We supply wafer transport systems to chip factories, where full cassettes are still carried by hand between stockers, racks and process tools.
We need a mobile robot with an arm that carries cassettes and loads them by itself.

1. Volume is 200 a year. Aim for a build cost of €60,000 each, with at most €80,000 of tooling in all. Our maker is a sheet-metal and machine shop without a foundry or moulding presses.
2. It carries four open 200 mm cassettes (205 × 235 × 220 mm, 2.5 kg full, top flange 84 mm wide). Each is covered in transit and can be uncovered alone. A hand under a moving cover must be able to push it away without power.
3. The arm handles 12 kg besides its gripper and reaches at least 1,000 mm from its turning axis at load ports 900 mm above the floor. Customers also fit their own grippers, so the tool face follows ISO 9409-1-50-4-M6.
4. It is at most 1,350 mm long and 750 mm wide, passes doors 2,100 mm high, turns round in a 1,500 mm aisle and draws up sideways to a tool.
5. It weighs at most 430 kg. Floor tiles differ by up to 5 mm in height, and it must stand firmly on them while the arm works.
6. It travels at 0.9 m/s or more and works an 8-hour shift on one charge. Our charging stations give 57 V and 27 A through two contacts 64 mm apart, 95 mm above the floor.
7. It works in ISO class 5 rooms. Nothing that touches a cassette may hold a static charge.
8. People share the aisles: ISO 3691-4 and ISO 10218-1 apply, and nothing on board exceeds 60 V. One person must be able to move a stalled robot and its arm.
9. It signals handovers to SEMI E84 on both long sides.

---

**Where the arm stands**

Two loads shape the robot: 12 kg plus about 2 kg of gripper at full reach, and the moment this puts on a narrow base.

I first try the arm at one end with the four cassettes behind it. Within 1,350 mm that fits, but the far nests lie about 700 mm from the arm and the near ones about 340 mm, so they need different lifts. The arm's axis also stands outboard of the wheels. I put the arm on a crosswise column in the middle instead, with two nests on each side. Each nest is then 298 mm along and 160 mm across from the axis, 338 mm away, and one lift serves all four.

The cassettes sit 883 mm above the floor, close to load-port height. The shoulder axis is at 1,280 mm. With the flange down, the arm reaches 536 + 458 + 106 = 1,100 mm.

**Four wheels that stay down**

Two driven wheels with castors can't draw up sideways. Four steered drive wheels can, but need eight motors. Four mecanum wheels, 203 mm across, do it with four motors.

Moving 430 kg at 0.5 m/s² with 3% rolling resistance takes about 340 N, or 340 × 0.1015 / 4 = 8.6 N m a wheel. The gearmotors give 30 N m, which leaves room for losses in the rollers. At 100 rpm the robot travels at 1.06 m/s.

A rigid chassis would lift a wheel at a tile edge, and a mecanum base with one wheel unloaded no longer steers true. One pair therefore hangs on a rocking axle. Its ±1.5° over the 490 mm track takes up 12.8 mm. While it is free, the support is a triangle with about half the tipping lever at the column, so two 5 kN hydraulic locks close with the wheel brakes.

A roller's contact wanders to 209 mm from the centreline. About it, load and gripper tip with 14 × 9.81 × (1.1 − 0.209) = 122 N m, and I estimate 60 N m more for the arm. The rest of the robot holds with roughly 325 × 9.81 × 0.209 = 670 N m.

The 38 kg battery lies low between the wheels and slides out sideways behind a hatch. Safety scanners on two diagonal corners look through a 67 mm gap between base and cabinet. Only four 38 mm posts and a cable duct cross it.

**Six joints from three cartridges**

At full reach the shoulder holds 14 × 9.81 × 1.1 = 151 N m for load and gripper, plus an estimated 110 N m for the arm itself. A 4 N m motor through a 101:1 strain wave gear at 70% gives about 280 N m. The elbow needs 14 × 9.81 × 0.564 = 77 N m, about 120 N m with the links, and has 140. The first wrist joint lifts the load at 106 mm, 15 N m, and has 31.

Each next smaller size fails: the elbow's peaks at 160 N m, the wrist's at 55. The base joint turns about a vertical axis and only accelerates its load, but shares the shoulder's cartridge to save a set of parts. The last two wrist joints share the first one's. With the flange tilted in the worst way, 31 N m at the first wrist joint allow the full 14 kg at best up to about 85 mm from the tool face. The spring brakes hold 4, 2 and 0.6 N m at the motor, about a hundred times that at the output. The gear supplier still has to confirm the crossed roller bearings for tilting loads.

Cost settles how the links are made. By my estimate, dies for five link shapes would exceed the €80,000 several times over, while sand-casting patterns fit within it. So the links are A356, sand cast and machined. The tubes have 4.5 mm walls. At the upper arm's root 260 N m gives about 4 MPa, so the foundry sets the wall, not the load. A sand casting's outside may stray by 1.5 mm, so I leave 5 mm round each reducer and 4 mm round the output seal.

Housings, shafts and flanges are turned, and each motor housing's seats are cut in one chucking. A cartridge is built on the bench, then slid into its link.

**Covers above open wafers**

A single lid would expose all four cassettes. Each nest gets its own folded aluminium hood, which swings 100° up and outward. A hood weighs about 1.6 kg with its centre 190 mm to the side of the pivot, so it needs 3.0 N m; its sealed worm gearmotor gives 5.5. No gear runs open beside the wafers. A clutch slips at 6.5 N m, which is 18 N at the nose, and the hood's weight adds about 8 N. Nearer the pivot a hand feels more.

Open, a hood reaches 735 mm from the robot's middle, 140 mm past the bumper. With hoods open at both ends the robot would be 2 × 735 = 1,470 mm long, 120 mm too much. The control must therefore open a hood only while the sensors under both hoods at the other end report them shut. This rule is still to be programmed, and costs a short wait when the arm changes ends.

An open hood stands 479 mm above the deck, so the arm lifts a cassette 480 mm from its nest before it swings. Two fingers reach under the cassette's flange and carry it on ledges, 60 N each at 12 kg. The 100 N jaw drive only has to close them, and its screw locks itself. Guides and finger pads are static-dissipative acetal, and an earth strap bridges each nest's rubber mounts.

Two fans draw the cabinet's air down and out through H14 filters, so gaps leak inward.

**Sheet, tube and one mould**

At 200 a year the chassis is laser-cut S235 plate, welded. The cabinet frame is welded steel tube, drilled in a jig after welding so that distortion doesn't move the panel screws. Skins are 1.52 mm laser-cut sheet with rolled corners. Only the box over each hood's circuit board, 800 a year, earns an injection mould. It has 1° of draft, and the mould halves shut along a notch that leans 4°.

I buy the gearmotors, rollers, reducers, frameless motors, brakes, bearings, scanners, controllers and battery. Raw castings and moulded boxes come from outside shops.

**Wiring, assembly and service**

The supply runs from the battery through a fuse, the isolator and two contactors to the drives. A stop opens both contactors; 24 V for controllers and encoders stays on. In the arm, a loom of three leads runs from driver board to driver board through hollow joints, so no cable runs outside the moving links.

The base is built first, then the cabinet frame with its wired mounting plates, the column, decks and hoods. The arm is joined from its foot outward, and the skins go on last. The skirt panels hang on screws and magnets. On each, the leads of sensors, lamps and safety edge meet in one plug; cameras, transceivers and the charging contacts have cables of their own.

**Check against the brief**

- Cost: not costed. Sand casting, shared cartridges, cut sheet and a single mould serve it. Parts and work have to be priced against €60,000, patterns and mould against €80,000.
- Cassettes: met, four nests under separate hoods. Pushing a hood off by hand: the clutch allows it; the force near the pivot is to be tested.
- Payload: not yet shown. With 12 kg at full reach and the flange down, the shoulder has only 7% in hand on an estimated arm weight, so moves there must be slow. The links' masses must be summed and the reducer's lasting torque confirmed, or a larger cartridge fitted. With a tilted flange the wrist holds the full load only near the tool face. That stays open: it needs a stronger cartridge, or the buyer's word that heavy loads stay upright. The output bearings are to be tested. Reach: met, about 1,100 mm against 1,000. Tool face: met, four M6 on a 50 mm circle.
- Size: met, 1,190 × 676 mm of 1,350 × 750 over the bumper with the hoods shut, and 595 + 735 = 1,330 mm long with hoods open at one end; the control must never open them at both. Height: met, 1,845 mm of 2,100 with the arm in its travel position. Turning: met, 1,295 mm of 1,500 swept. Sideways travel: met by the wheels.
- Mass: my budget is 350 kg and a first sum of the pieces nearer 380. Both are under 430; to be weighed.
- Uneven floor: met. Tiles that tilt the two wheel pairs opposite ways ask for 10 mm, and the axle takes up 10.9 mm even with the rollers' contacts furthest in. Firm stand with the axle locked: to be tested.
- Speed: met, 1.06 m/s against 0.9.
- Shift: 51.2 V × 65 Ah × 0.85 = 2,830 Wh against 350 W × 8 h = 2,800 Wh. That is 1% in hand on an estimated draw, which the pack's ageing soon uses up. It takes a larger pack or a lower draw; then it is to be tested. The charging contacts match the stations, and a full charge takes about 2.4 hours.
- Cleanroom class and static discharge: to be tested.
- Voltage: met, 58 V at most against 60. Both safety standards: to be tested, once the risk assessment, the stopping distances and the stop circuit's performance level are worked out.
- Stalled robot: a unit with its own battery opens the wheel or arm brakes. Rolling takes 380 × 9.81 × 0.03 = 112 N; the drag of the wheel gears comes on top. That drag and the force that moves the arm have to be worked out. The pushing force is to be tested.
- E84: a transceiver sits on each long side; handover is to be tested.

design.py (build123d, millimetres) builds the pieces and their assembly, and ends with product, the parts list, where each made piece names the folder of its shop programs. Its other words: bodies: what moves as one, the first standing still; joins: how the copies of a body hold; joints: a tree, each at 0 in the pose drawn; stops: copies that meet at the end of a range; couples: gears, screws, belts and cables; followers: pushed along until they touch; rolls: how it runs on the floor; cables: drawn only; order: each copy with the way it comes from, and how far; show: about six seconds of the product at work; along: threaded on before the wire is fixed; carries: the load of its use; yearly: how many are made in a year; spec: the ratings, loads, sizes and flows of such a product; drives: what moves each axis; tools: tool points with their payload. Part 1 of 6:

FILE: design.py
"""Cleanroom mobile manipulator: a mecanum base, a cabinet with four hooded cassette slots, and a six-axis arm with a gripper."""

import contextlib
import math
from types import SimpleNamespace

from build123d import *


# Stock thicknesses
SKIN, SHEET, THICK, FLOOR_T, PLATE, HEAVY = 1.52, 1.9, 3.04, 4.76, 6.35, 12.7
SEAM = 2  # gap between neighbouring panels
FIT = 0.04  # play of a pilot in its bore
PRESS = 0.06  # interference of a press fit
LEAD_IN = 0.5
EDGE_BREAK = 0.4  # milled on the carrier decks; the other sheet pieces have their cut edges brushed round by as much, which is not drawn

# Metric screws
PITCH = {2.5: 0.45, 3: 0.5, 4: 0.7, 5: 0.8, 6: 1, 8: 1.25, 10: 1.5}
CORE = {2.5: 2.05, 3: 2.5, 4: 3.3, 5: 4.2, 6: 5, 8: 6.8, 10: 8.5}
CLEAR = {2.5: 2.9, 3: 3.4, 4: 4.5, 5: 5.5, 6: 6.6, 8: 9, 10: 11}
CAP_HEAD = {2.5: 4.5, 3: 5.5, 4: 7, 5: 8.5, 6: 10, 8: 13, 10: 16}
BUTTON_HEAD = {3: 5.7, 4: 7.6, 5: 9.5, 6: 10.5}
KEY = {2.5: 2, 3: 2.5, 4: 3, 5: 4, 6: 5, 8: 6, 10: 8}
NUT = {3: (5.5, 2.4, 4), 4: (7, 3.2, 5)}  # across flats, height, height over the nylon ring
WASHER = {10: (20, 10.5, 2)}
RIVET_NUT, CLINCH_HOLE = {3: (5, 9), 4: (6, 10), 5: (7, 12), 6: (9, 14)}, 5.4  # hole and length; hole of an M4 clinch nut
MAGNET_D, MAGNET_H = 10, 4.5
SINK = 2.24  # ISO 10642 head, in diameters
STANDOFF_D, STANDOFF_STUD = 4.2, 6

ALU, ALU_SHEET, CAST_ALU = "aluminium 6061-T6", "aluminium 5052-H32", "aluminium A356"
ESD_ACETAL = "acetal (POM)"
STEEL, STEEL_SHEET = "mild steel S235", "steel DC01"
WHITE, DARK, ARM_GREY, PALE = "#f4f6f7 paint", "#595b5a paint", "#77797b paint", "#a3a6a8 paint"
X, Y, Z = Vector(1, 0, 0), Vector(0, 1, 0), Vector(0, 0, 1)
LOW, HIGH = (Align.CENTER, Align.CENTER, Align.MIN), (Align.CENTER, Align.CENTER, Align.MAX)
CUT = Mode.SUBTRACT

# Base: outline, skirt and bumper
HALF_L, HALF_W, SKIRT_R, SKIRT_LOW, SKIRT_TOP = 560, 320, 45, 25, 280
IN_X, IN_Y = HALF_L - SKIN, HALF_W - SKIN  # what the skins lie on
BUMPER_L, BUMPER_W, BUMPER_R, BUMPER_Z = 1190, 676, 105, (24, 52)
HATCH_X, WING_X, JOG_X, JOG_Z, SKIRT_GAP = 175, 460, 436, 178, 1  # seams of the skirt
TOP_ROW, LOW_ROW = 267, 42  # the skirt's screws; the magnets that hold its foot, behind the bumper
SCANNER_AT, POCKET_X, POCKET_Y, POCKET_Z = (492, -252), 415, 172, 248
SCANNER_D, SCANNER_H, OPTIC_D, OPTIC_H = 90, 50, 110, 45
SONAR_D, SONAR_THREAD, SPOT_D = 28, 18, 26
SIDE_SONAR, END_SONAR, END_EYE = (WING_X, 200), (178, 111), (243, 200)
SIDE_SLOT, END_SLOT, END_LAMP, END_CAMERA_Z, SIDE_CAMERA = (352, 206), (243, 136), (136, 187), 172, (-218, 182)
END_SPOT, SIDE_SPOT, E84_AT, IR_PORT_AT, CHARGER_Z = 58, 53, (46, 228), (219, 245), 95
# Units behind the skins: window width, height and radius; how far the face stands out; half the stud spacing; depth
WINDOW_UNITS = {"Marker lamp": (102, 30, 10, 0.5, (60, 0), 12), "Slot sensor": (24, 70, 11, -1, (0, 45), 16), "Docking camera": (40, 62, 16, -1, (0, 0), 16),
                "Handover unit": (92, 50, 5, -1, (55, 0), 26), "Dock link": (32, 12, 5, -1, (24, 0), 14), "Charging block": (130, 44, 6, 1, (75, 0), 24)}
CAMERA_STUDS = [(-28, 24), (28, -24)]
CHARGING_PADS, PAD_FACE, PAD_FOOT = [(-32, 0), (32, 0)], (44, 30), (48, 34)

# Chassis
WHEEL_X, WHEEL_Y, WHEEL_R = 320, 245, 101.5
BED_Z, DECK_UNDER = SKIRT_LOW + FLOOR_T, SKIRT_TOP - THICK
ARCH_X, ARCH_Y, RIM_H = (205, 435), 188, 30
INNER_WALL, OUTER_WALL, WALL_Y, MOTOR_WALL = 190, 450 - PLATE, 285, 162
WALL_CAP_W, SUPPORT_AT, SUPPORT_D, DUCT_D = 50.8, (170, 200), 38, 76.2
CABLE_SLOT, CABLE_Z = (90, 26), 243
ROCKER_X, ROCKER_Z, ROCKER_SWING, SHIM = 200, (37.15, 165), 1.5, 1  # the swing lets one wheel stand on a 10 mm step
STRINGER_Y, STRINGER_TOP, STRINGER_ARCH, STRINGER_STEP = 172, DECK_UNDER - 1, 68, (400, 240)  # they tie the front walls together, over the gearboxes and under the scanner's shelf
LOCK_WINDOW, LOCK_LIFT = (44, 163, 252), 20  # width, foot and head of the notch in a stringer; a lock, lifted so far, comes out through it beside the wheel
SHACKLE_AT, SHACKLE_HOLE = (255, 232), 20  # four lifting points in the inner walls, behind the wheel covers
LOCK_Y, LOCK_Z, LOCK_BODY, PLUNGER_D, PLUNGER_L = 138, 158, (40, 70, 36), 14, 40
ROCKER_BEAM_H = 100
PIVOT_D, PIVOT_FLANGE, PIVOT_PCD, BUSH_D, BUSH_FLANGE, BUSH_PRESS = 20, 52, 38, 24, 2.5, 0.04
GEARBOX_PILOT, GEARBOX_FLANGE, GEARBOX_PCD, GEARBOX_NOSE, SERVO_W, SERVO_L = 90, 120, 104, 80, 60, 165
OUTLET, OUTLET_Y, MOTOR_LEAD_D = (16, 8, 20), 63, 7  # a wheel motor's lead outlet, low enough to pass the gearbox's seat; its distance from the middle
HUB_D, HUB_BORE, HUB_HALF, HUB_WEB, HUB_SPIGOT, HUB_PCD, DRIVE_PCD = 116, 88, 46.5, 5, 92, 104, 45
ROLLERS, ROLLER_D, ROLLER_END_D, ROLLER_L, AXLE_D, AXLE_L = 8, 40, 25.8, 102, 12, 104
PETAL_T, TAB_IN, TAB_OUT, TAB_RELIEF = FLOOR_T, 16, 7, 8  # a tab reaches so far in and out from its roller's axle
ROLLER_AT = WHEEL_R - ROLLER_D / 2
BEARER_X, BEARER_L, SLIDE_T, BATTERY = 130, 580, 5, (330, 500, 162)
TUBE, TUBE_WALL, BEARER_WALL, BEAM_WALL = 25.4, 2, 2.5, 3
BATTERY_Z = BED_Z + TUBE + SLIDE_T
STOP_W, STOP_H, STOP_T, STOP_FOOT, PLUG_Z, SOCKET_NOSE, SOCKET_FLANGE = 300, 75, FLOOR_T, 36, 45, 18, 4
SLIDE_STRIP, KEEL, KEEL_PLAY = 24, (8, 4), 1
# Boxed electrics: width, height, depth, cooling fins
DEVICES = {"Wheel drive": (90, 130, 36, 0), "Arm controller": (260, 170, 140, 9), "Industrial PC": (220, 110, 100, 12), "Converter 24 V": (200, 100, 55, 10),
           "Converter 12 V": (100, 80, 40, 6), "Contactor": (50, 70, 70, 0), "Precharge resistor": (50, 28, 26, 3), "Main fuse": (70, 40, 40, 0), "Sensor hub": (50, 70, 30, 0),
           "Hood converter": (130, 80, 40, 6), "Brake chopper": (50, 100, 55, 3), "Charge fuse": (70, 40, 40, 0), "Rescue unit": (110, 70, 70, 0), "Base switch": (50, 70, 30, 0)}
EAR, EAR_T, TERMINAL_ROWS, ROW_PITCH = 14, 2, {"Sensor hub": 2}, 16
WALL_GEAR = [("Wheel drive", -100, 140), ("Wheel drive", 100, 140), ("Sensor hub", 0, 185), ("Base switch", 225, 150)]
EDGE_LEAD_X, FLOOR_LEAD_X, RIM_GAP = 428, HALF_L - 45, 18  # the safety edge's leads pass in the wheel arches, and through a gap in the middle of each rim
PANEL_PLUG, PANEL_PLUG_Z, SIDE_PLUG_X, END_PLUG_U, HATCH_PLUG = (40, 22, 14), 228, 398, 110, (-60, 120)  # on the back of each skirt panel
SADDLE, SIDE_LEAD_X, LEAD_DEPTH = (18, 32, 4), 186, 14  # width, height and thickness of a lead saddle; the lower spot lamp's lead, and how far behind the skin leads run

# Cabinet: heights, seams and openings
CABINET_Z, BAND_TOP, BAND_LOW, PANEL_TOP, DECK_Z, CABINET_R = 347, 383, 366, 850, 858, 40
BAY_X, END_SEAM, BAND_STEP, BAND_NOTCH, BAND_SLIT = 106, 145, -500, (172, 260, 357), (10, 375)
BAY_DOOR, MID_DOOR, DOOR_GAP = (-507, -130, 408, 803), (-77, 77, 411, 833), 2.5
PULL_IN, PULL_Z, PULL_DEPTH, PULL_LIP = 42, 655, 16, 10
TYPE_PLATES = {"Type plate": (138, 202, 751, 803), "Rating plate": (138, 226, 675, 727)}
ISOLATOR_AT, ISOLATOR_W, ISOLATOR_DEPTH, ISOLATOR_SPINDLE = (306, 680), 94, 36, 6
STOP_BUTTON_AT, LEGEND_D, MUSHROOM_D, END_EYE_Z = (220, 776), 72, 42, 788
PORT_AT, PORT_COVER = (26, 704), (84, 112)
SIDE_LAMP_X, END_LAMP_U, BAND_LAMP, BAND_LAMP_Z = 363, -138, (102, 26, 5), 365
# Cabinet frame
FRAME_LOW, FRAME_TOP = CABINET_Z + THICK, DECK_Z - PLATE
LOW_RAIL, SIDE_TOP_RAIL, END_TOP_RAIL, WIDE = 76.2, 63.5, 38.1, 50.8
SIDE_RAIL, END_RAIL, POST_SCREW_Z = HALF_L - CABINET_R, HALF_W - CABINET_R, 612
MAGNET_XS, MAGNET_ZS = {"Bay door": (-470, -318, -166), "Middle door": (-50, 50)}, (418.5, 795.5)
PEG_XS, PEG_Z = {"Bay door": (-440, -196), "Middle door": (-30, 30)}, 420  # a door's weight stands on two pegs in the sill
GUSSET, GUSSET_DROP, ARM_SHIM = 50, 20, (24, 8.4, 0.5)
BEAM_SLEEVE, BEAM_SLEEVE_WALL, BEAM_SLEEVE_PROUD = 19.05, 4, 2
GEAR_PLATE, GEAR_PLATE_Y, GEAR_FLANGE = (-520, -205), -60, 24
FAN_AT, FILTER_AT, FAN, FAN_PITCH, FILTER_T, HEPA_T = (-380, 150), (-380, -200), 120, 105, 10, 40
DIN_Z, DIN_L, SILL_SLEEVE = 775, 280, 10
DIN_UNITS = {"Safety controller": (70, 100), "Network switch": (66, 80), "Wireless client": (36, 80), "IO module": (90, 70), "Terminal block": (70, 45), "Charge contactor": (36, 65)}  # width, depth
CONTROL_GEAR = [("Arm controller", -362, 490), ("Industrial PC", -362, 655)]
POWER_GEAR = [("Converter 24 V", -402, 425), ("Brake chopper", -246, 425), ("Converter 12 V", -452, 530), ("Hood converter", -295, 530), ("Main fuse", -465, 607), ("Charge fuse", -362, 607),
              ("Precharge resistor", -262, 607), ("Contactor", -476, 680), ("Contactor", -394, 680), ("Rescue unit", -280, 680)]
CONTROL_RAIL = [("Safety controller", -461), ("Network switch", -391), ("Wireless client", -338), ("IO module", -273)]
POWER_RAIL = [*(("Terminal block", x) for x in (-455, -383, -311)), ("Charge contactor", -255)]

# Column
COLUMN_X, COLUMN_KNEE, COLUMN_BROW = 108, 1065, (305.5, 1102)
ARM_PLATE_T, ARM_PLATE_Y, COLUMN_POST_Y = 19.05, 298, 267
COLUMN_LAMP_Z, SIDE_SCANNER_AT = 1044, (47, 944)
COLUMN_WINDOW = [(-87, 952, 8), (-22, 952, 8), (-12, 976, 6), (78, 976, 8), (78, 1020, 8), (-87, 1020, 8)]
PANE_PLAN, PANE_Z, PANE_T, SIDE_SCANNER_BODY = [(-87.5, 0), (80, 0), (80, 55), (-60, 55), (-87.5, 14)], (947, 1024), 2, (50, 46, 50)  # the recess behind that window
DISPLAY_AT, DISPLAY, STRIP_Y, STRIP, BUTTON_XS = (-9, -165), (48, 90), -249, (174, 48), (-25, 20, 58)
ANTENNA_AT, LIGHT_Y, LIGHT_R, LIGHT_PLINTH, LENS_X, LENS_L = (-70, -128), 160, 40, 12, -88, 31
GUARD, ARM_CABLE_R, COLUMN_SLEEVE = (30, 82, -172, -128, 48), 158, 14

# Cassette slots: x runs outward from the column, y across the slot, z up from the deck
SLOT_Y, HOOD_W = 160, 280
HOOD_FRONT, HOOD_HEM, HOOD_KNEE, HOOD_RIDGE, HOOD_EAVE, HOOD_HEEL = 140, 12, 171, (235, 325, 320), (512, 216), (437, 92)
HOOD_LAP, LAP_FRONT, LAP_BACK = 12, 0.8, 0.44  # the cap's edge, as parts of the two slanted edges that it meets
HOOD_SWING, HOOD_PLAY, HOOD_STOP_D = 100, 0.6, 12  # open, its hem is clear of a rising cassette and of the open fingers; side play; its stops
PIVOT, SHAFT_D, SHAFT_STOCK, CROSS_PIN_D, HOOD_BUSH_D = (490, 116), 9.5, 9.525, 3, 14  # the eave swings past the end box with a finger's 25 to spare, ISO 13854
HOOD_SLIP = 6.5  # N m at which a hood's clutch slips: 18 N at its nose
CHEEK_Y, TIE_AT, TIE_D = 122, (526, 150), 7.938
CHEEK = [(468, 137, 10), (513, 192, 4), (533, 192, 4)]
BOX_X, BOX_W, BOX_H, BOX_WALL, BOX_R, BOX_DRAFT = (497, 558), 216, 127, 2.5, 9, 1
BOX_LOW, SHUT_OFF = THICK + 0.5, 4  # its lower edge; the lean of its notch's edge, along which the mould's halves shut
LEVER_T, LEVER_STUDS, LEVER_HUB = 7.94, [(x, PIVOT[1] + 8) for x in (440, 412)], 13
WORM_BOX, WORM_MOTOR, DRIVE_COLLAR = (20, -38, 20, 32), (30, 68), (16, 12)  # from the pivot: half width, bottom, top, and thickness; diameters and lengths
BAFFLE_X, BAFFLE_H = 433, 190
# A 200 mm cassette lies with its wafers upright: its stack's length along x, its H-bar and tag on the end wall toward the column
NEST_X, CASSETTE, MOUNT_H, LEDGE, GUIDE_L, GUIDE_H, GUIDE_RISE = 298, (205, 235, 220), 10, 10, 30, 30, 10
GUIDE_INSET, SEAT_SENSOR_AT, SEAT_GAP, READER_X = 30, (98, 58), 2, NEST_X - 78  # from the cassette's corners; under its end walls, and how far below them; under its tag
LUG, NEST_LUG_AT, DECK_LUG_AT = (8, 14, 0.8, 3.6), (NEST_X + 102, -20), (425, -50)  # a ring lug's eye, length, thickness and barrel; both ends of a nest's earth strap
DECK_SLEEVE, NEST_SLEEVE, SENSOR_L = 16, 15, 24
IO_BOARD, IO_HOLES, IO_BOARD_AT = (64, 44), (28, 18), (524, -53)

ARM_Z = 1115  # mounting face
SHOULDER_H, UPPER_ARM, FOREARM, TOOL_REACH = 165, 536, 458, 113
SHOULDER_REACH = 92  # J1 axis to the J2 joint face
UPPER_LEAN, FOREARM_DROP = 19.5, 12  # from upright toward +x; below level toward -x
UPPER_TUBE, FORE_TUBE = (146, 108), (90, 80)  # diameters at both ends
ELBOW_INNER_R, ELBOW_OFFSET = 6, 65
FOOT_D, FOOT_RIM, FOOT_CONE = 204, 10, 59
FOOT_PCD, FOOT_POCKET, FOOT_PAD, FOOT_BOSS, FOOT_DOWEL = 178, 28, 12, 40, 6  # bolt circle
GLAND_ANGLE, GLAND_Z, GLAND_R, GLAND_D, GLAND_BOSS, GLAND_DRAFT = -72, 21, 103, 16, 30, 1.5
SEAT_WALL = 5
BAND_T, JOINT_GAP, CAP_H, CAP_T, CAP_SPIGOT, CAP_EDGE, CAP_CORD = 1, 0.5, 6, 2.9, 5, 5, 1.5
SEAL_W, BEARING_W, SHIELD_SPIGOT, SHIELD_LIP, BOARD_T = 4, 7, 9, 1.5, 1.6
BAND_TURN, SEAT_PRESS, SLIP = 359, 0.005, 0.02  # a ring's interference on each side; play of a seat that slides or is bonded
PILOT_H, SPRING_H, SLIT_W, ODD_SCREW = 1.5, 1.2, 3.2, 5  # one screw of a ring stands so many degrees off, so that the parts fit one way only
CLOCK_PIN, CLOCK_PLAY = (2.5, 10), 0.1  # the pilot centres and the screws carry the torque; this dowel only clocks
DOWEL_SLOT, DOWEL_DEPTH = (7, 6.02), 8  # length and width of a slot in which a 6 dowel only clocks; depth of the dowels' seats in foot and tool flange
RACEWAY, TUBE_BEARING_W, RING_H, RING_THREAD_L, RING_PITCH, HUB_GRIP, HUB_PRESS, BRAKE_HUB = (1.5, 0.4), 4, 4, 2.5, 0.5, 3.5, 0.045, 5.5
NONIUS_PAIRS, TRACK_PITCH, RING_RISE, RING_RIM, RING_GAP, MOTOR_TRACK, BRAKE_SINK = 32, 3.6, 0.6, 1.5, 4, 3.5, 2.5  # the output ring's face lies 0.5 under its chip
RATIO = 101  # 100:1 set with its flexspline fixed


def joint_size(**sizes):
    """One size of joint. z runs from the joint face back into the barrel; the stations follow from the parts' lengths."""
    s = SimpleNamespace(**sizes)
    s.barrel = s.reducer + 2 * SEAT_WALL
    s.room, s.throat = s.barrel - 2 * s.wall, s.spigot - 6
    s.band, s.band_w = s.neck + 2 * BAND_T, s.spigot_h - 1
    s.z_race = s.web + s.spline_h
    s.z_brim = s.z_race + JOINT_GAP + s.race_h
    s.z_case = s.z_brim + s.brim_h
    s.z_seat = s.z_case + s.case_flange
    s.z_ring = s.z_seat + s.ring_h
    s.z_bearing = s.z_case + SEAL_W + 0.5
    s.z_stator = s.z_bearing + BEARING_W + 1.5
    s.z_shield = s.z_stator + s.stator_h + 1.5
    s.z_brake = s.z_shield + SHIELD_SPIGOT + SHIELD_LIP
    s.z_board = s.z_brake + s.post_low
    s.z_rings = s.z_board - 2  # the cable tube's end, and the face of the motor's encoder ring
    s.output_read = NONIUS_PAIRS * s.pole / math.pi - TRACK_PITCH / 2  # radius midway between the output ring's two tracks
    s.output_ring = s.tube / 2 + 7.5  # outer radii of both rings' faces
    s.motor_ring = s.output_ring + RING_GAP + MOTOR_TRACK
    s.length = s.z_board + BOARD_T + s.post_high + CAP_T
    s.z_end = s.length - CAP_H
    s.race = s.shaft + round(0.32 * (s.bearing - s.shaft), 1)  # outside of a ball bearing's inner ring
    s.seat = s.bearing + SLIP  # G6
    s.hub_seat = s.shaft - 1 + s.grip  # u6, under the wave generator and the brake's hub
    s.z_nose = s.web + 1.5 + SEAL_W  # the rotor shaft's front end, behind the tube's seal
    s.z_tube_bearing = s.z_rings - RING_H - 0.5 - TUBE_BEARING_W
    s.z_tail = s.z_tube_bearing - 0.5  # its rear end
    s.stub, s.hub = s.tube + 4, s.tube_bearing + 4  # bore and outside of the encoder hub
    s.tube_race = s.tube + round(0.32 * (s.tube_bearing - s.tube), 1)
    s.lead_r = (s.brake + s.lead_hole + 1) / 2
    return s


# Rated torques are the motor's at 70% efficiency
LARGE = joint_size(size=32, play=0.1, grip=0.065, neck=148, wall=4.5, pole=1.5, front=90, spigot=134, spigot_h=14, dish=118, web=8, screw=5, count=12, lengths=(45, 30, 16),
                   reducer=142, spline=110, fixed_pcd=132, out_pcd=100, spline_h=14, race_h=23, brim_h=4, generator=80,
                   case=122, case_flange=8, ring_h=17, stator=115, stator_h=44, air_gap=74, rotor_bore=56, shaft=40, bearing=52, bearing_no=6808,
                   tube=20, tube_bore=17, tube_bearing=27, tube_bearing_no=6704, lead_hole=8, core=2.8, brake=68, brake_pcd=61, brake_h=23, post_pcd=76, post_low=35, post_high=25, board=104,
                   rated=280, peak=350, motor="4 N m 850 W", brake_nm=4, grams=(1250, 800, 480, 240, 330, 1300, 280, 480))
MEDIUM = joint_size(size=25, play=0.08, grip=0.055, neck=114, wall=4.5, pole=1.5, front=66, spigot=102, spigot_h=12, dish=88, web=6, screw=4, count=12, lengths=(35, 25, 12),
                    reducer=110, spline=85, fixed_pcd=102, out_pcd=77, spline_h=10, race_h=19, brim_h=3.5, generator=61,
                    case=92, case_flange=6, ring_h=13, stator=85, stator_h=30, air_gap=56, rotor_bore=44, shaft=30, bearing=42, bearing_no=6806,
                    tube=20, tube_bore=17, tube_bearing=27, tube_bearing_no=6704, lead_hole=8, core=2.2, brake=66, brake_pcd=58, brake_h=13, post_pcd=76, post_low=25, post_high=15, board=104,
                    rated=140, peak=160, motor="2 N m 630 W", brake_nm=2, grams=(560, 390, 210, 120, 160, 520, 130, 260))
SMALL = joint_size(size=17, play=0.06, grip=0.045, neck=84, wall=4.5, pole=1.28, front=53, spigot=74, spigot_h=9, dish=62, web=5, screw=3, count=8, lengths=(30, 20, 10),
                   reducer=80, spline=60, fixed_pcd=74, out_pcd=54, spline_h=7, race_h=16, brim_h=3, generator=42,
                   case=67, case_flange=5, ring_h=11, stator=60, stator_h=19, air_gap=38, rotor_bore=30, shaft=20, bearing=32, bearing_no=6804,
                   tube=15, tube_bore=12, tube_bearing=21, tube_bearing_no=6702, lead_hole=5, core=1.5, brake=46, brake_pcd=40, brake_h=10, post_pcd=53, post_low=20, post_high=10, board=72,
                   rated=31, peak=55, motor="0.45 N m 140 W", brake_nm=0.6, grams=(230, 170, 75, 50, 60, 190, 45, 95))
FOOT_H = SHOULDER_H - LARGE.front
POSTS_AT, MOTOR_LEAD_AT, MOTOR_SOCKET_AT, BRAKE_LEAD_AT, BRAKE_SOCKET_AT, CENTRE_SOCKET_AT = 60, 120, 270, -45, 90, 90  # degrees from the side branch
BOARD_NOTCH, POWER_PINS, POWER_PIN_D = 12, [(-2, -3), (-2, 3)], 2
# By driver board: length, width and height of a socket with its plugs, and its amperes
LINK_SOCKETS, MOTOR_SOCKETS = {104: ((12, 14, 10), 30), 72: ((10, 12, 8), 25)}, {104: ((17, 8, 10), 30), 72: ((9.9, 5.8, 7), 7)}
MOTOR_PINS = {104: (5, 2.4), 72: (2.5, 1.4)}  # pitch and hole
SHOULDER_CORE, WRIST_CORE = 3.3, 2.6  # FEP-insulated 4 and 2.5 mm2

# Tool flange ISO 9409-1-50-4-M6, and the camera
TOOL_D, TOOL_BODY_H, TOOL_PLATE_T, TOOL_PCD = 80, 38, 7, 72
ISO_D, ISO_PCD, ISO_PILOT, ISO_DOWEL = 63, 50, 31.5, 6
TOOL_FACE = SMALL.front - TOOL_REACH
CAMERA_X, CAMERA_W, CAMERA_TOP, CAMERA_BOTTOM = 86, 56, 3, -103
SADDLE_W, SADDLE_Z, SADDLE_H, LUG_T, LUG_X, CAMERA_LEAD_HOLE = 32, -21, 30, 4, 50, 8
TOOL_CONVERTER, TOOL_CONVERTER_X, TOOL_PILOT_H = (10.2, 25.4, 25.4), -19, 2

# Gripper, in the axes of the last joint: x toward the camera, y along the jaws' travel, z up
GRIP_HALF, GRIP_TOP_HALF, GRIP_W, GRIP_TOP, GRIP_SHOULDER, GRIP_BOTTOM, GRIP_WALL = 114, 72, 110, -45.5, -87, -118, 2.5
FINGER_Y, FINGER_W, FINGER_TIP, FINGER_NOTCH = 104, 100, -177, (40, 20)
JAW_OPEN, JAW_SHUT = 19, 2  # open, the ledges pass a cassette's length
GRIP_PLATE, GRIP_CHASSIS, RAIL_AT, RAIL_L, RAIL_PITCH, CARRIAGE_Y, CARRIAGE_L = (98, 162, 6), (100, 176), -27, 180, 20, 50, 39.9
STEPPER, STEPPER_L, STEPPER_HOLES, LEAD, LEAD_L, SCREW_AT = 42, 34, 15.5, 2, 180, (26, -95)
SLIDE_W, SLIDE_ARM, SLIDE_BOTTOM, STOP_PIN_X, STOP_PIN_D = 28, 5.3, GRIP_BOTTOM - 1, 5, 6  # the fingers run out under the cover's rim
GRIP_BOARD_AT, GRIP_BOARD_DROP, GRIP_SLEEVE, BELLY_DROP, PAD_T, PAD_RISE = -27, 25, 14, 55, 8, 6
BELLY, PAD_W, PAD_PIN_HOLE, CASSETTE_FLANGE = (107, 190), 30, 3.9, 84  # the pads' pins stand at both ends of the cassette's lifting flanges
PAD_PIN, PAD_PIN_NOSE = (4, 6), (1, 4)  # shank and head; tip and length of the cone, which gathers a flange that lies 3 off
JAW_SENSOR, CASSETTE_SENSOR = (-48.5, -40.5, 35, 66, 16), (22, -26)  # from and to in x and y, and height; place in the belly

# Cable ways
SHIELD_H = SHIELD_SPIGOT + SHIELD_LIP
SLEEVES = {"Lead sleeve": (SMALL.lead_hole, 3.6, SHIELD_H, SHIELD_H), "Wide lead sleeve": (LARGE.lead_hole, 6.6, SHIELD_H, SHIELD_H),
           "Sill sleeve": (SILL_SLEEVE, 8, TUBE_WALL, TUBE), "Deck sleeve": (DECK_SLEEVE, 14, PLATE, PLATE + THICK),
           "Nest sleeve": (NEST_SLEEVE, 12, FLOOR_T, FLOOR_T), "Column sleeve": (COLUMN_SLEEVE, 11, ARM_PLATE_T, ARM_PLATE_T + SKIN),
           "Gripper sleeve": (GRIP_SLEEVE, 11, PLATE, PLATE + GRIP_PLATE[2] + 4), "Edge sleeve": (6, 3.6, SKIN, SKIN), "Duct sleeve": (DUCT_D - 6, DUCT_D - 9, THICK, THICK)}  # outside, bore, wall, length
LIP, LIP_L = 0.45, 1
BEND = 3.5  # radius of a cable's bends, in diameters
CONTROL_LANE, POWER_LANE, RISER_X, UNDER_DECK, SLACK_Z = -245, 175, -160, 23, 62  # in front of both gear plates; beside them; below the carrier deck; the foot of the base's slack loops


# ---------------------------------------------------------------- features


def frame(origin=(0, 0, 0), z=Z, x=None):
    """A place whose z axis points along z."""
    return Location(Plane(origin, x_dir=x or (Y if abs(Vector(z).X) > 0.9 else X), z_dir=z))


def level(z):
    return Pos(0, 0, z)


def under(z):
    return frame((0, 0, z), -Z)


def front(y):
    """An upright face that looks toward -y; on it, x and z are the coordinates."""
    return frame((0, y, 0), -Y, X)


def side(x):
    """An upright face that looks toward +x; on it, y and z are the coordinates."""
    return frame((x, 0, 0), X, Y)


def on(face, points):
    return [face * Pos(*point) for point in points]


def moved(place, places):
    return [place * other for other in places]


def lifted(places, by):
    return [place * Pos(0, 0, by) for place in places]


def flipped(places):
    return [place * Rot(180, 0, 0) for place in places]


def polar(radius, angle):
    return radius * math.cos(math.radians(angle)), radius * math.sin(math.radians(angle))


def bolt_circle(d, count, start=0):
    return [polar(d / 2, start + 360 * k / count) for k in range(count)]


def corners(x, y, at=(0, 0)):
    return [(at[0] + a * x, at[1] + b * y) for a, b in ((1, 1), (-1, 1), (-1, -1), (1, -1))]


def one_way(count, start):
    """The angles of a ring of screws, the first off its place."""
    return [start + 360 * k / count + ODD_SCREW * (k == 0) for k in range(count)]


def radial(d, z, count, start=None):
    """Places round a cylinder, each looking outward."""
    return [Rot(0, 0, angle) * frame((d / 2, 0, z), X) for angle in one_way(count, 180 / count if start is None else start)]


def outline(points):
    """A face through (x, y) points. A third number rounds that corner, or chamfers it if negative."""
    spots, edges, ends = [Vector(*p[:2]) for p in points], [], []
    for k, (point, spot) in enumerate(zip(points, spots)):
        size = point[2] if len(point) > 2 else 0
        back, ahead = (spots[k - 1] - spot).normalized(), (spots[(k + 1) % len(spots)] - spot).normalized()
        half = math.radians(back.get_angle(ahead)) / 2
        reach = size / math.tan(half) if size > 0 else -size
        a, b = spot + back * reach, spot + ahead * reach
        if size > 0:
            edges.append(Edge.make_three_point_arc(a, spot + (back + ahead).normalized() * size * (1 / math.sin(half) - 1), b))
        elif size < 0:
            edges.append(Edge.make_line(a, b))
        ends.append((a, b))
    edges += [Edge.make_line(b, a) for (_, b), (a, _) in zip(ends, ends[1:] + ends[:1]) if (a - b).length > 1e-6]
    return Face(Wire(edges))


def oblong(x0, x1, y0, y1, r=0):
    return [(x0, y0, r), (x1, y0, r), (x1, y1, r), (x0, y1, r)]


def centred(w, h, r=0, at=(0, 0)):
    return oblong(at[0] - w / 2, at[0] + w / 2, at[1] - h / 2, at[1] + h / 2, r)


def slab(points, t, face=Location(), mode=Mode.ADD):
    """Extrudes an outline from a face, by t along its z."""
    extrude(face * outline(points), amount=t, dir=Plane(face).z_dir, mode=mode)


def window(points, face, depth):
    slab(points, -depth, face, CUT)


def turned(points, place=Location(), mode=Mode.ADD):
    """Revolves an outline of (radius, z) points."""
    revolve(place * Location(Plane.XZ) * outline(points), Axis(place.position, Plane(place).z_dir), mode=mode)


def ring(outside, bore, z0, z1, edge=0):
    return [(bore / 2, z0, -edge), (outside / 2, z0, -edge), (outside / 2, z1, -edge), (bore / 2, z1, -edge)]


def post(d, z0, z1, place=Location(), mode=Mode.ADD):
    with Locations(place * level(min(z0, z1))):
        Cylinder(d / 2, abs(z1 - z0), align=LOW, mode=mode)


def fold(path, t, radius):
    """The section of a folded sheet: it lies left of the path, with that inside radius at each corner."""
    spots = [Vector(*p) for p in path]
    ways = [(b - a).normalized() for a, b in zip(spots, spots[1:])]
    near, far = [], []
    for spot, a, b in zip(spots, ways[:1] + ways, ways + ways[-1:]):
        turn, other = a.cross(b).Z, spot + Z.cross(a + b) * (t / (1 + a.dot(b)))
        sizes = (0, 0) if abs(turn) < 1e-9 else (radius + t, radius) if turn > 0 else (radius, radius + t)
        near.append((spot.X, spot.Y, sizes[0]))
        far.append((other.X, other.Y, sizes[1]))
    return near + far[::-1]


def flange(a, b, t, leg, face=Location()):
    """Folds a leg up from the edge a-b of a plate that lies on the face, left of that edge; the bend takes 2 t beyond the edge."""
    a, b = Vector(*a), Vector(*b)
    along = (b - a).normalized()
    slab(fold([(-1, 0), (2 * t, 0), (2 * t, leg)], t, t), -(b - a).length, face * frame(a, -along, along.cross(Z)))


def holes(places, d, depth, above=0):
    with Locations(*lifted(places, above)):
        Cylinder(d / 2, depth + above, align=HIGH, mode=CUT)


def tapped(places, d, depth):
    """Blind tapped holes; the core hole goes three pitches deeper."""
    holes(places, d, depth)
    holes(places, CORE[d], depth + round(3 * PITCH[d], 1))


def reamed(places, d, depth):
    """Blind dowel holes; the drill goes deeper than the reamer."""
    for place in places:
        turned([(0, 0), (d / 2, 0), (d / 2, -depth), (d / 2 - 0.1, -depth), (d / 2 - 0.1, -depth - 0.6), (0, -depth - 0.6 - 0.3 * (d - 0.2))], place, CUT)


def dowel_slot(place, depth):
    """A slot along the place's x, which points to the pilot or dowel that centres the piece."""
    window(centred(*DOWEL_SLOT, DOWEL_SLOT[1] / 2), place, depth)


def sunk(places, d, depth):
    """Countersunk holes for ISO 10642 screws."""
    holes(places, CLEAR[d], depth)
    with Locations(*lifted(places, 0.3)):
        Cone(CLEAR[d] / 2, SINK * d / 2 + 0.3, (SINK * d - CLEAR[d]) / 2 + 0.3, align=HIGH, mode=CUT)


def nut_holes(name, wall):
    """Holes for the rivet nuts in a tube's wall."""
    for d, seats in NUT_SEATS[name].items():
        holes(seats, RIVET_NUT[d][0], wall)


def hexagon(flats):
    return bolt_circle(flats / math.cos(math.pi / 6), 6)


def threads(places, d, depth, male=False, pitch=None):
    return [{"male": male, "d": d, "pitch": pitch or PITCH[d], "from": list(p.position), "to": list((p * level(-depth)).position)} for p in places]


# ---------------------------------------------------------------- standard parts


def make_cap_screw(d, length):
    with BuildPart() as screw:
        turned([(0, -length), (d / 2, -length, -0.12 * d), (d / 2, 0), (CAP_HEAD[d] / 2, 0), (CAP_HEAD[d] / 2, d, -0.1 * d), (0, d)])
        window(hexagon(KEY[d]), level(d), 0.55 * d)
    return screw.part


def make_button_screw(d, length):
    rim, high = BUTTON_HEAD[d] / 2, 0.55 * d
    with BuildPart() as screw:
        turned([(0, -length), (d / 2, -length, -0.12 * d), (d / 2, 0), (rim, 0), (rim, 0.15 * high), (0.8 * rim, 0.6 * high), (0.42 * rim, high), (0, high)])
        window(hexagon(0.6 * d), level(high), 0.6 * high)
    return screw.part


def make_sunk_screw(d, length):
    with BuildPart() as screw:
        turned([(0, -length), (d / 2, -length, -0.1 * d), (d / 2, -(SINK - 1) * d / 2), (SINK * d / 2, 0), (0, 0)])
        window(hexagon(0.6 * d), level(0), 0.4 * d)
    return screw.part


def make_tapping_screw(d, length):
    with BuildPart() as screw:
        turned([(0, -length), (d / 2, -length, -0.3 * d), (d / 2, 0), (0.96 * d, 0), (0.96 * d, 0.75 * d, 0.4 * d), (0, 0.75 * d)])
    return screw.part


def make_lock_nut(d):
    flats, height, top = NUT[d]
    with BuildPart() as nut:
        slab(hexagon(flats), height)
        turned([(0, height), (flats / 2 - 0.2, height), (flats / 2 - 0.2, top, -0.5), (0, top)])
        post(d, 0, top, mode=CUT)
    return nut.part


def make_clinch_nut():
    with BuildPart() as nut:
        turned([(2, -0.9), (CLINCH_HOLE / 2, -0.9), (CLINCH_HOLE / 2, 0), (3.95, 0), (3.95, 2), (2, 2)])
    return nut.part


def make_rivet_nut(d):
    hole, length = RIVET_NUT[d]
    with BuildPart() as nut:  # without its low head and the bulge that is set behind the wall
        turned([(d / 2, -length), (hole / 2, -length, -0.3), (hole / 2, 0), (d / 2 + 0.2, 0), (d / 2 + 0.2, 1.2 * d - length), (d / 2, 1.2 * d - length)])
    return nut.part


def make_pin(d, length):
    """Dowel pins, clinch studs and pot magnets."""
    with BuildPart() as pin:
        turned([(0, 0), (d / 2, 0), (d / 2, length, -0.3), (0, length)])
    return pin.part


def make_clinch_standoff(d, length):
    with BuildPart() as standoff:
        turned(ring(STANDOFF_D, d, 0, length))
    return standoff.part


def make_hex_standoff(d, length):
    with BuildPart() as standoff:
        slab(hexagon(NUT[d][0]), length)
        post(d, -STANDOFF_STUD, 0)
        holes([level(length)], d, STANDOFF_STUD + 1)
    return standoff.part


def make_ring(outside, bore, width):
    """Thin bearings' rings, shaft seals, washers and plain discs."""
    with BuildPart() as part:
        turned(ring(outside, bore, 0, width, min(0.3, (outside - bore) / 8)))
    return part.part


def make_sleeve(name):
    """A rubber sleeve; two lips hold the wall between them."""
    outside, bore, wall, length = SLEEVES[name]
    with BuildPart() as sleeve:
        turned(ring(outside, bore, 0, length))
        for z, way in ((0, -1), (wall, 1)):
            turned([(bore / 2, z), (outside / 2 + LIP, z), (outside / 2, z + way * LIP_L), (bore / 2, z + way * LIP_L)])
    return sleeve.part


def make_o_ring(bore, cord):
    with BuildPart() as part:
        Torus((bore + cord) / 2, cord / 2)
    return part.part


# ---------------------------------------------------------------- chassis
HALF_TURNS = [Location(), Rot(0, 0, 180)]
SIDE_FACE, END_FACE = front(-HALF_W), frame((-HALF_L, 0, 0), -X, -Y)  # the skins' outer faces toward -y and -x
FAR_SIDE = Rot(0, 0, 180) * SIDE_FACE


def both_halves(places):
    return [half * place for half in HALF_TURNS for place in places]


def mirrored(points):
    return [(way * u, v) for u, v in points for way in (-1, 1)]


SKIRT_FIXINGS = {
    "Battery hatch": on(SIDE_FACE, mirrored([(150, TOP_ROW), (150, LOW_ROW)])),
    "Wheel cover camera": on(SIDE_FACE, [(-SIDE_SLOT[0], TOP_ROW), (-190, TOP_ROW), (-190, LOW_ROW), (-448, LOW_ROW)]),
    "Wheel cover scanner": on(SIDE_FACE, [(SIDE_SLOT[0], TOP_ROW), (190, TOP_ROW), (190, LOW_ROW), (448, LOW_ROW)]),
    "End cover": on(END_FACE, mirrored([(240, LOW_ROW), (80, LOW_ROW), (140, TOP_ROW)])) + on(SIDE_FACE, [(-490, LOW_ROW), (-490, TOP_ROW)]) + on(FAR_SIDE, [(490, LOW_ROW)])}
FLOOR_CAMERA_SCREWS = on(END_FACE, mirrored([(15, TOP_ROW)]))
SKIRT_SCREWS = {name: [p for p in row if p.position.Z > LOW_ROW + 1] for name, row in SKIRT_FIXINGS.items()}
SKIRT_MAGNETS = {name: [p * level(-SKIN) for p in row if p.position.Z < LOW_ROW + 1] for name, row in SKIRT_FIXINGS.items()}
DECK_NUTS = both_halves(lifted([p for row in SKIRT_SCREWS.values() for p in row] + FLOOR_CAMERA_SCREWS, -SKIN))


def make_chassis_floor():
    x, y = IN_X - 2 * FLOOR_T, IN_Y - 2 * FLOOR_T
    with BuildPart() as floor:
        slab(centred(2 * x, 2 * y, SKIRT_R - 11), FLOOR_T, level(SKIRT_LOW))
        for at in corners(sum(ARCH_X) / 2, IN_Y):
            slab(centred(ARCH_X[1] - ARCH_X[0], 2 * (IN_Y - ARCH_Y), 10, at), FLOOR_T, level(SKIRT_LOW), CUT)
        for half in HALF_TURNS:
            for x0, x1 in ((-510, -ARCH_X[1]), (-ARCH_X[0], -RIM_GAP / 2), (RIM_GAP / 2, ARCH_X[0]), (ARCH_X[1], 510)):
                flange((x0, -y), (x1, -y), FLOOR_T, RIM_H, half * level(SKIRT_LOW))
            for y0, y1 in ((-270, -RIM_GAP / 2), (RIM_GAP / 2, 270)):
                flange((x, y0), (x, y1), FLOOR_T, RIM_H, half * level(SKIRT_LOW))
        holes(both_halves([p for row in SKIRT_MAGNETS.values() for p in row]), MAGNET_D, FLOOR_T)
    return floor.part


def make_base_deck():
    x, y, r = IN_X - 2 * THICK, IN_Y - 2 * THICK, SKIRT_R - 8
    half_outline = [(-x, -y, r), (POCKET_X, -y), (POCKET_X, -POCKET_Y, 3), (x, -POCKET_Y)]
    with BuildPart() as deck:
        slab(half_outline + [(-p[0], -p[1], *p[2:]) for p in half_outline], THICK, level(DECK_UNDER))
        for half in HALF_TURNS:  # seen from below, y is turned round
            flange((POCKET_X - 8, y), (-510, y), THICK, 24, half * under(SKIRT_TOP))
            flange((x, -270), (x, POCKET_Y - 8), THICK, 24, half * under(SKIRT_TOP))
        holes(DECK_NUTS, CLINCH_HOLE, THICK)
        holes(on(level(SKIRT_TOP), corners(*SUPPORT_AT)), CLEAR[10], THICK)
        holes([level(SKIRT_TOP)], DUCT_D - 6, THICK)
        holes(on(level(SKIRT_TOP), mirrored([(FLOOR_LEAD_X, 0)])), 10, THICK)
    return deck.part


def cross_wall(points, x):
    slab(points, PLATE, side(x))
    face = side(x + PLATE)
    window(centred(*CABLE_SLOT, 10, (0, CABLE_Z)), face, PLATE)
    holes(on(face, [(0, WHEEL_R)]), PIVOT_D + 0.3, PLATE)
    holes(on(face * Pos(0, WHEEL_R), bolt_circle(PIVOT_PCD, 3, 90)), 6, PLATE)
    return face


def make_slot_grommet():
    w, h = CABLE_SLOT
    with BuildPart() as grommet:
        slab(centred(w, h, 10), PLATE)
        for z in (-LIP_L, PLATE):
            slab(centred(w + 2 * LIP, h + 2 * LIP, 10 + LIP), LIP_L, level(z))
        window(centred(w - 3, h - 3, 8.5), level(PLATE + LIP_L), PLATE + 2 * LIP_L)
    return grommet.part


LOCKS = on(side(INNER_WALL + PLATE), mirrored([(LOCK_Y, LOCK_Z)]))
LOCK_SCREWS = corners(LOCK_BODY[0] / 2 - 7, LOCK_BODY[1] / 2 - 15, (0, LOCK_BODY[1] / 2 + 5))
LOCK_THREADS = flipped(on(level(0), LOCK_SCREWS))  # its screws come through the wall, from the battery's bay
PLUNGER_AT = frame((0, WHEEL_R + ROCKER_BEAM_H / 2 - LOCK_Z, ROCKER_X + HEAVY / 2 - INNER_WALL - PLATE), Y)  # its tip, on the rocker's beam


def make_inner_wall():
    with BuildPart() as wall:
        face = cross_wall(oblong(-WALL_Y, WALL_Y, BED_Z, DECK_UNDER - HEAVY), INNER_WALL)
        holes([lock * Pos(*p) for lock in LOCKS for p in LOCK_SCREWS], CLEAR[6], PLATE)
        holes(on(face, mirrored([SHACKLE_AT])), SHACKLE_HOLE, PLATE)
    return wall.part


def make_stringer():
    x0, x1, top = INNER_WALL + PLATE, OUTER_WALL, WHEEL_R + STRINGER_ARCH
    (w, foot, head), (step_x, step_z) = LOCK_WINDOW, STRINGER_STEP
    with BuildPart() as stringer:
        slab([(x0, BED_Z), (WHEEL_X - STRINGER_ARCH, BED_Z), (WHEEL_X - STRINGER_ARCH, top, 40), (WHEEL_X + STRINGER_ARCH, top, 40), (WHEEL_X + STRINGER_ARCH, BED_Z),
              (x1, BED_Z), (x1, step_z), (step_x, step_z, 6), (step_x, STRINGER_TOP), (x0, STRINGER_TOP),
              (x0, head), (x0 + w, head, 6), (x0 + w, foot, 6), (x0, foot)], PLATE, front(PLATE / 2))
    return stringer.part


def make_rocker_lock():
    w, h, depth = LOCK_BODY
    with BuildPart() as lock:
        slab(oblong(-w / 2, w / 2, 0, h, 3), depth)
        post(PLUNGER_D + FIT, 0, PLUNGER_L + 5, PLUNGER_AT, CUT)
        holes(LOCK_THREADS, 6, 14)
    return lock.part


def make_lock_plunger():
    with BuildPart() as plunger:
        turned([(0, 0), (PLUNGER_D / 2, 0, 5), (PLUNGER_D / 2, PLUNGER_L, -LEAD_IN), (0, PLUNGER_L)])
    return plunger.part


def device_holes(name):
    w, h = DEVICES[name][:2]
    return corners((w + EAR) / 2, h / 2 - 8) if h > 60 else mirrored([((w + EAR) / 2, 0)])


def make_outer_wall():
    shelf = POCKET_Z - THICK
    with BuildPart() as wall:
        face = cross_wall([(-WALL_Y, BED_Z), (WALL_Y, BED_Z), (WALL_Y, DECK_UNDER), (2 - POCKET_Y + THICK, DECK_UNDER), (2 - POCKET_Y + THICK, shelf), (-WALL_Y, shelf)], OUTER_WALL)
        for name, y, z in WALL_GEAR:
            holes(on(face * Pos(y, z), device_holes(name)), 4, PLATE)
    return wall.part


def make_wall_cap():
    with BuildPart() as cap:
        slab(oblong(INNER_WALL + PLATE - WALL_CAP_W, INNER_WALL + PLATE, -WALL_Y, WALL_Y), HEAVY, level(DECK_UNDER - HEAVY))
        holes(on(level(DECK_UNDER), [(SUPPORT_AT[0], way * SUPPORT_AT[1]) for way in (-1, 1)]), 10, HEAVY)
    return cap.part


def gearbox_plate(half, z0, z1):
    """A plate in the wheel's own axes, with the seat of a gearmotor."""
    with BuildPart() as plate:
        slab(oblong(-half, half, z0 - WHEEL_R, z1 - WHEEL_R), PLATE)
        holes([level(PLATE)], GEARBOX_PILOT, PLATE)
        holes(on(level(PLATE), bolt_circle(GEARBOX_PCD, 4, 45)), 6, PLATE)
    return plate.part


def make_motor_wall():
    return gearbox_plate(WHEEL_X - INNER_WALL - PLATE, BED_Z, 190)


def make_rocker_end():
    return gearbox_plate(WHEEL_X - ROCKER_X - HEAVY, *ROCKER_Z)


def make_rocker_beam():
    reach = MOTOR_WALL + PLATE
    with BuildPart() as beam:
        slab(centred(2 * reach, ROCKER_BEAM_H, 3), HEAVY)
        holes([level(HEAVY)], BUSH_D, HEAVY)
    return beam.part


def make_rocker_bush():
    seat = (BUSH_D + BUSH_PRESS) / 2
    with BuildPart() as bush:
        turned([(PIVOT_D / 2, -BUSH_FLANGE), (BUSH_D / 2 + 3, -BUSH_FLANGE), (BUSH_D / 2 + 3, 0), (seat, 0), (seat, 12, -LEAD_IN), (PIVOT_D / 2, 12)])
    return bush.part


def make_pivot_pin():
    r = PIVOT_D / 2 - 0.03
    with BuildPart() as pin:
        turned([(0, -22), (r, -22, -1), (r, 0), (PIVOT_FLANGE / 2, 0, -0.3), (PIVOT_FLANGE / 2, 6, -LEAD_IN), (0, 6)])
        holes(on(level(6), bolt_circle(PIVOT_PCD, 3, 90)), CLEAR[6], 6)
    return pin.part


def make_rocker_buffer():
    with BuildPart() as buffer:
        post(20, -3, 0)
    return buffer.part


SCANNER_FEET = [polar(62, angle) for angle in (40, 100, 238)]

def make_scanner_shelf():
    x0, y1, face = POCKET_X + THICK, -POCKET_Y - THICK, level(POCKET_Z - THICK)
    with BuildPart() as shelf:
        slab([(x0, y1), (x0, 1 - IN_Y), (IN_X - 1, 1 - IN_Y, SKIRT_R - 2), (IN_X - 1, y1)], THICK, face)
        flange((x0, y1 - 4), (x0, 10 - IN_Y), THICK, DECK_UNDER - POCKET_Z + THICK, face)
        flange((IN_X - 10, y1), (x0 + 4, y1), THICK, DECK_UNDER - POCKET_Z + THICK, face)
        top = Pos(*SCANNER_AT, POCKET_Z)
        holes(on(top, SCANNER_FEET), CLINCH_HOLE, THICK)
        holes([top], 20, THICK)
    return shelf.part


def make_scanner_body():
    with BuildPart() as body:
        turned([(0, 0), (SCANNER_D / 2, 0), (SCANNER_D / 2, SCANNER_H, -1), (0, SCANNER_H)])
        for x, y in SCANNER_FEET:
            slab(oblong(30, 68, -6, 6, 3), 3, Rot(0, 0, math.degrees(math.atan2(y, x))))
        holes(on(level(3), SCANNER_FEET), CLEAR[4], 3)
    return body.part


def make_scanner_optic():
    with BuildPart() as optic:
        turned([(0, 0), (SCANNER_D / 2 - 3, 0), (SCANNER_D / 2 - 1, 10), (OPTIC_D / 2, 20), (OPTIC_D / 2, OPTIC_H, 4), (0, OPTIC_H)])
    return optic.part


def make_cabinet_support():
    with BuildPart() as support:
        turned(ring(SUPPORT_D, CLEAR[10], SKIRT_TOP, CABINET_Z, LEAD_IN))
    return support.part


def make_cable_duct():
    with BuildPart() as duct:
        turned(ring(DUCT_D, DUCT_D - 2 * TUBE_WALL, SKIRT_TOP, CABINET_Z - 1))
    return duct.part


def tube(w, h, length, wall=TUBE_WALL, place=Location()):
    """Rectangular tube along x, w across y and h high, centred on the place."""
    face = place * side(-length / 2)
    slab(centred(w, h, 1.5 * wall), length, face)
    slab(centred(w - 2 * wall, h - 2 * wall, wall / 2), length, face, CUT)


SLIDE_SCREWS = [(-200, 0), (0, 0), (200, 0)]
STOP_SCREW = BATTERY[1] / 2 + 22
NUT_SEATS = {"Battery bearer": {4: on(level(TUBE / 2), SLIDE_SCREWS), 6: on(level(TUBE / 2), mirrored([(STOP_SCREW, 0)]))}}  # tube: thread: its rivet nuts


def make_battery_bearer():
    with BuildPart() as bearer:
        tube(TUBE, TUBE, BEARER_L, BEARER_WALL)
        nut_holes("Battery bearer", BEARER_WALL)
    return bearer.part


def make_battery_slide():
    with BuildPart() as strip:
        slab(centred(BATTERY[1] - 10, SLIDE_STRIP, 3), SLIDE_T)
        sunk(on(level(SLIDE_T), SLIDE_SCREWS), 4, SLIDE_T)
    return strip.part


BATTERY_BOLTS, SOCKET_SCREWS = mirrored([(110, PLUG_Z)]), mirrored([(56, PLUG_Z)])


def make_battery_stop():
    with BuildPart() as stop:
        slab(fold([(-STOP_FOOT, 0), (0, 0), (0, STOP_H)], STOP_T, STOP_T), STOP_W, side(-STOP_W / 2))
        holes(on(level(STOP_T), mirrored([(BEARER_X, BATTERY[1] / 2 - STOP_SCREW)])), CLEAR[6], STOP_T)
        window(centred(92, 32, 4, (0, PLUG_Z)), front(-STOP_T), STOP_T)
        holes(on(front(-STOP_T), BATTERY_BOLTS), CLEAR[6], STOP_T)
        holes(on(front(-STOP_T), SOCKET_SCREWS), 4, STOP_T)
    return stop.part


def battery_threads():
    return on(front(-BATTERY[1] / 2) * Pos(0, -SLIDE_T), BATTERY_BOLTS)


def make_battery():
    w, length, h = BATTERY
    with BuildPart() as battery:
        slab(centred(w, length, 8), h)
        for at in mirrored([(BEARER_X - SLIDE_STRIP / 2 - KEEL_PLAY - KEEL[0] / 2, 0)]):  # keels that run between the slides, and lead the plug to its socket
            slab(centred(KEEL[0], length - 20, -3, at), -KEEL[1])
        window(centred(w - 30, length - 30, 8), level(h), 2)
        window(centred(140, 36, 8, (0, h - 45)), front(-length / 2), 25)  # grip
        window(centred(140, 56, 8, (0, h - 35)), front(3 - length / 2), 22)  # the fingers hook behind its lip
        window(centred(82, 28, 3, (0, PLUG_Z - SLIDE_T)), Rot(0, 0, 180) * front(-length / 2), SOCKET_NOSE - STOP_T)  # plug
        holes(battery_threads(), 6, 14)
    return battery.part


def make_battery_socket():
    with BuildPart() as socket:
        slab(centred(128, 36, 4), SOCKET_FLANGE)
        slab(centred(81, 27, 3), -SOCKET_NOSE)
        slab(centred(70, 26, 3), 16)
        holes(on(level(SOCKET_FLANGE), mirrored([(SOCKET_SCREWS[1][0], 0)])), CLEAR[4], SOCKET_FLANGE)
    return socket.part


def make_device(name):
    """A boxed unit with two ears, and its terminals along the lower edge of its face."""
    w, h, depth, fins = DEVICES[name]
    with BuildPart() as device:
        slab(centred(w + 2 * EAR, h, 3), EAR_T)
        slab(centred(w, h, 3), depth)
        for k in range(fins):
            window(centred(w / fins / 2, h * 0.55, 0, ((k + 0.5) * w / fins - w / 2, h * 0.15)), level(depth), 5)
        for row in range(TERMINAL_ROWS.get(name, 1)):
            slab(centred(w - 12, 12, 0, (0, 9 - h / 2 + row * ROW_PITCH)), 8, level(depth))
        holes(on(level(EAR_T), device_holes(name)), CLEAR[4], EAR_T)
    return device.part


# ---------------------------------------------------------------- wheels; z is the axle, pointing outward
GEARBOX_Z = MOTOR_WALL + PLATE - WHEEL_Y
DRIVE_BOLTS, HUB_SCREWS = bolt_circle(DRIVE_PCD, 6), bolt_circle(HUB_PCD, ROLLERS)


def make_wheel_gearmotor():
    with BuildPart() as motor:
        turned([(0, GEARBOX_Z - 30), (GEARBOX_PILOT / 2 - 0.2, GEARBOX_Z - 30, -2), (GEARBOX_PILOT / 2 - 0.2, GEARBOX_Z), (GEARBOX_FLANGE / 2, GEARBOX_Z), (GEARBOX_FLANGE / 2, GEARBOX_Z + 8, -1),
                (GEARBOX_NOSE / 2, GEARBOX_Z + 8), (GEARBOX_NOSE / 2, -HUB_WEB - 6, -1), (28.05, -HUB_WEB - 6), (28.05, -40), (0, -40)])
        slab([(x, y, -5) for x, y in corners(SERVO_W / 2, SERVO_W / 2)], 30 - SERVO_L, level(GEARBOX_Z - 30))
        slab(centred(OUTLET[0], OUTLET[1] + 2, 2, (0, (SERVO_W + OUTLET[1]) / 2 - 1)), OUTLET[2], level(OUTLET_Y - WHEEL_Y))  # the lead leaves along the motor
        holes(on(level(GEARBOX_Z + 8), bolt_circle(GEARBOX_PCD, 4, 45)), CLEAR[6], 8)
    return motor.part


def make_gearmotor_output():
    with BuildPart() as output:
        turned([(0, -39.8), (28, -39.8), (28, -HUB_WEB - 5.8), (32, -HUB_WEB - 5.8), (32, -HUB_WEB), (12.5 - FIT / 2, -HUB_WEB), (12.5 - FIT / 2, 0, -LEAD_IN), (0, 0)])
        holes(on(level(-HUB_WEB), DRIVE_BOLTS), 6, 14)
    return output.part


def make_wheel_hub():
    half = [(12.5, HUB_WEB, -LEAD_IN), (HUB_BORE / 2, HUB_WEB, 1), (HUB_BORE / 2, HUB_HALF + 2.5, -0.3), (HUB_SPIGOT / 2, HUB_HALF + 2.5, -LEAD_IN), (HUB_SPIGOT / 2, HUB_HALF), (HUB_D / 2, HUB_HALF, -LEAD_IN)]
    with BuildPart() as hub:
        turned(half + [(p[0], -p[1], *p[2:]) for p in half[::-1]])
        holes(on(level(HUB_WEB), DRIVE_BOLTS), CLEAR[6], 2 * HUB_WEB)
        tapped(on(level(HUB_HALF), HUB_SCREWS) + on(under(-HUB_HALF), HUB_SCREWS), 5, 11)
    return hub.part


def roller_places(hand):
    return [Rot(0, 0, 360 * k / ROLLERS) * frame((ROLLER_AT, 0, 0), Y * hand + Z) for k in range(ROLLERS)]


def roller_plate(hand):
    """A star with a petal for each roller; the petal's tab is folded square to the roller's axle, beside a round relief."""
    corner, tab = AXLE_L / math.sqrt(2) - HUB_HALF, HUB_HALF - AXLE_L / math.sqrt(8)
    path = [(hand * u, z) for u, z in ((corner - 4, HUB_HALF), (corner, HUB_HALF), (corner + tab, HUB_HALF - tab))][::hand]
    x0, x1, root, top = ROLLER_AT - TAB_IN, ROLLER_AT + TAB_OUT, corner - 3, level(HUB_HALF + PETAL_T)
    petal = [(x1, 0, 8), (x1, root, 0), (x0, root, 0), (x0, root - 5, 3.9), (x0 - TAB_RELIEF, root - 5, 3.9), (x0 - TAB_RELIEF, 2 * root, 20)]
    star = [(p.X, hand * p.Y, r) for k in range(ROLLERS) for x, y, r in petal for p in [Vector(x, y).rotate(Axis.Z, 360 * k / ROLLERS)]]
    with BuildPart() as plate:
        slab(star, PETAL_T, level(HUB_HALF))
        for k, place in enumerate(roller_places(hand)):
            slab(fold(path, PETAL_T, PETAL_T), x1 - x0, Rot(0, 0, 360 * k / ROLLERS) * side(x0))
            slab([(-TAB_IN, 0), (TAB_OUT, 0), (TAB_OUT, hand * TAB_OUT, 6), (-TAB_IN, hand * TAB_OUT, 6)], PETAL_T, place * level(AXLE_L / 2))
        holes([top], HUB_SPIGOT + 0.3, PETAL_T)
        holes(on(top, HUB_SCREWS), CLEAR[5], PETAL_T)
        holes(lifted(roller_places(hand), AXLE_L / 2 + PETAL_T), CLEAR[6], PETAL_T)
    return plate.part


def make_roller_plate_right():
    return roller_plate(1)


def make_roller_plate_left():
    return roller_plate(-1)


def make_roller():
    bore, end = AXLE_D / 2 + 0.05, ROLLER_L / 2
    with BuildPart() as roller:
        with BuildSketch(Plane.XZ):
            with BuildLine():
                Polyline((ROLLER_END_D / 2, end), (bore, end), (bore, -end), (ROLLER_END_D / 2, -end))
                ThreePointArc((ROLLER_END_D / 2, -end), (ROLLER_D / 2, 0), (ROLLER_END_D / 2, end))
            make_face()
        revolve(axis=Axis.Z)
    return roller.part


AXLE_ENDS = [level(AXLE_L / 2), under(-AXLE_L / 2)]


def make_roller_axle():
    with BuildPart() as axle:
        post(AXLE_D, -AXLE_L / 2, AXLE_L / 2)
        holes(AXLE_ENDS, 6, 14)
    return axle.part


# ---------------------------------------------------------------- skirt, bumper and what looks through them
END_UNITS = [("Docking camera", END_FACE * Pos(0, END_CAMERA_Z)), *(("Marker lamp", p) for p in on(END_FACE, mirrored([END_LAMP]))), *(("Slot sensor", p) for p in on(END_FACE, mirrored([END_SLOT])))]
END_EYES = [*(("Sonar", p) for p in on(END_FACE, mirrored([END_SONAR]))), *(("Spot lamp", p) for p in on(END_FACE, mirrored([(END_SPOT, END_CAMERA_Z)]))),
            ("Sonar", SIDE_FACE * Pos(-SIDE_SONAR[0], SIDE_SONAR[1])), ("Sonar", FAR_SIDE * Pos(*SIDE_SONAR))]
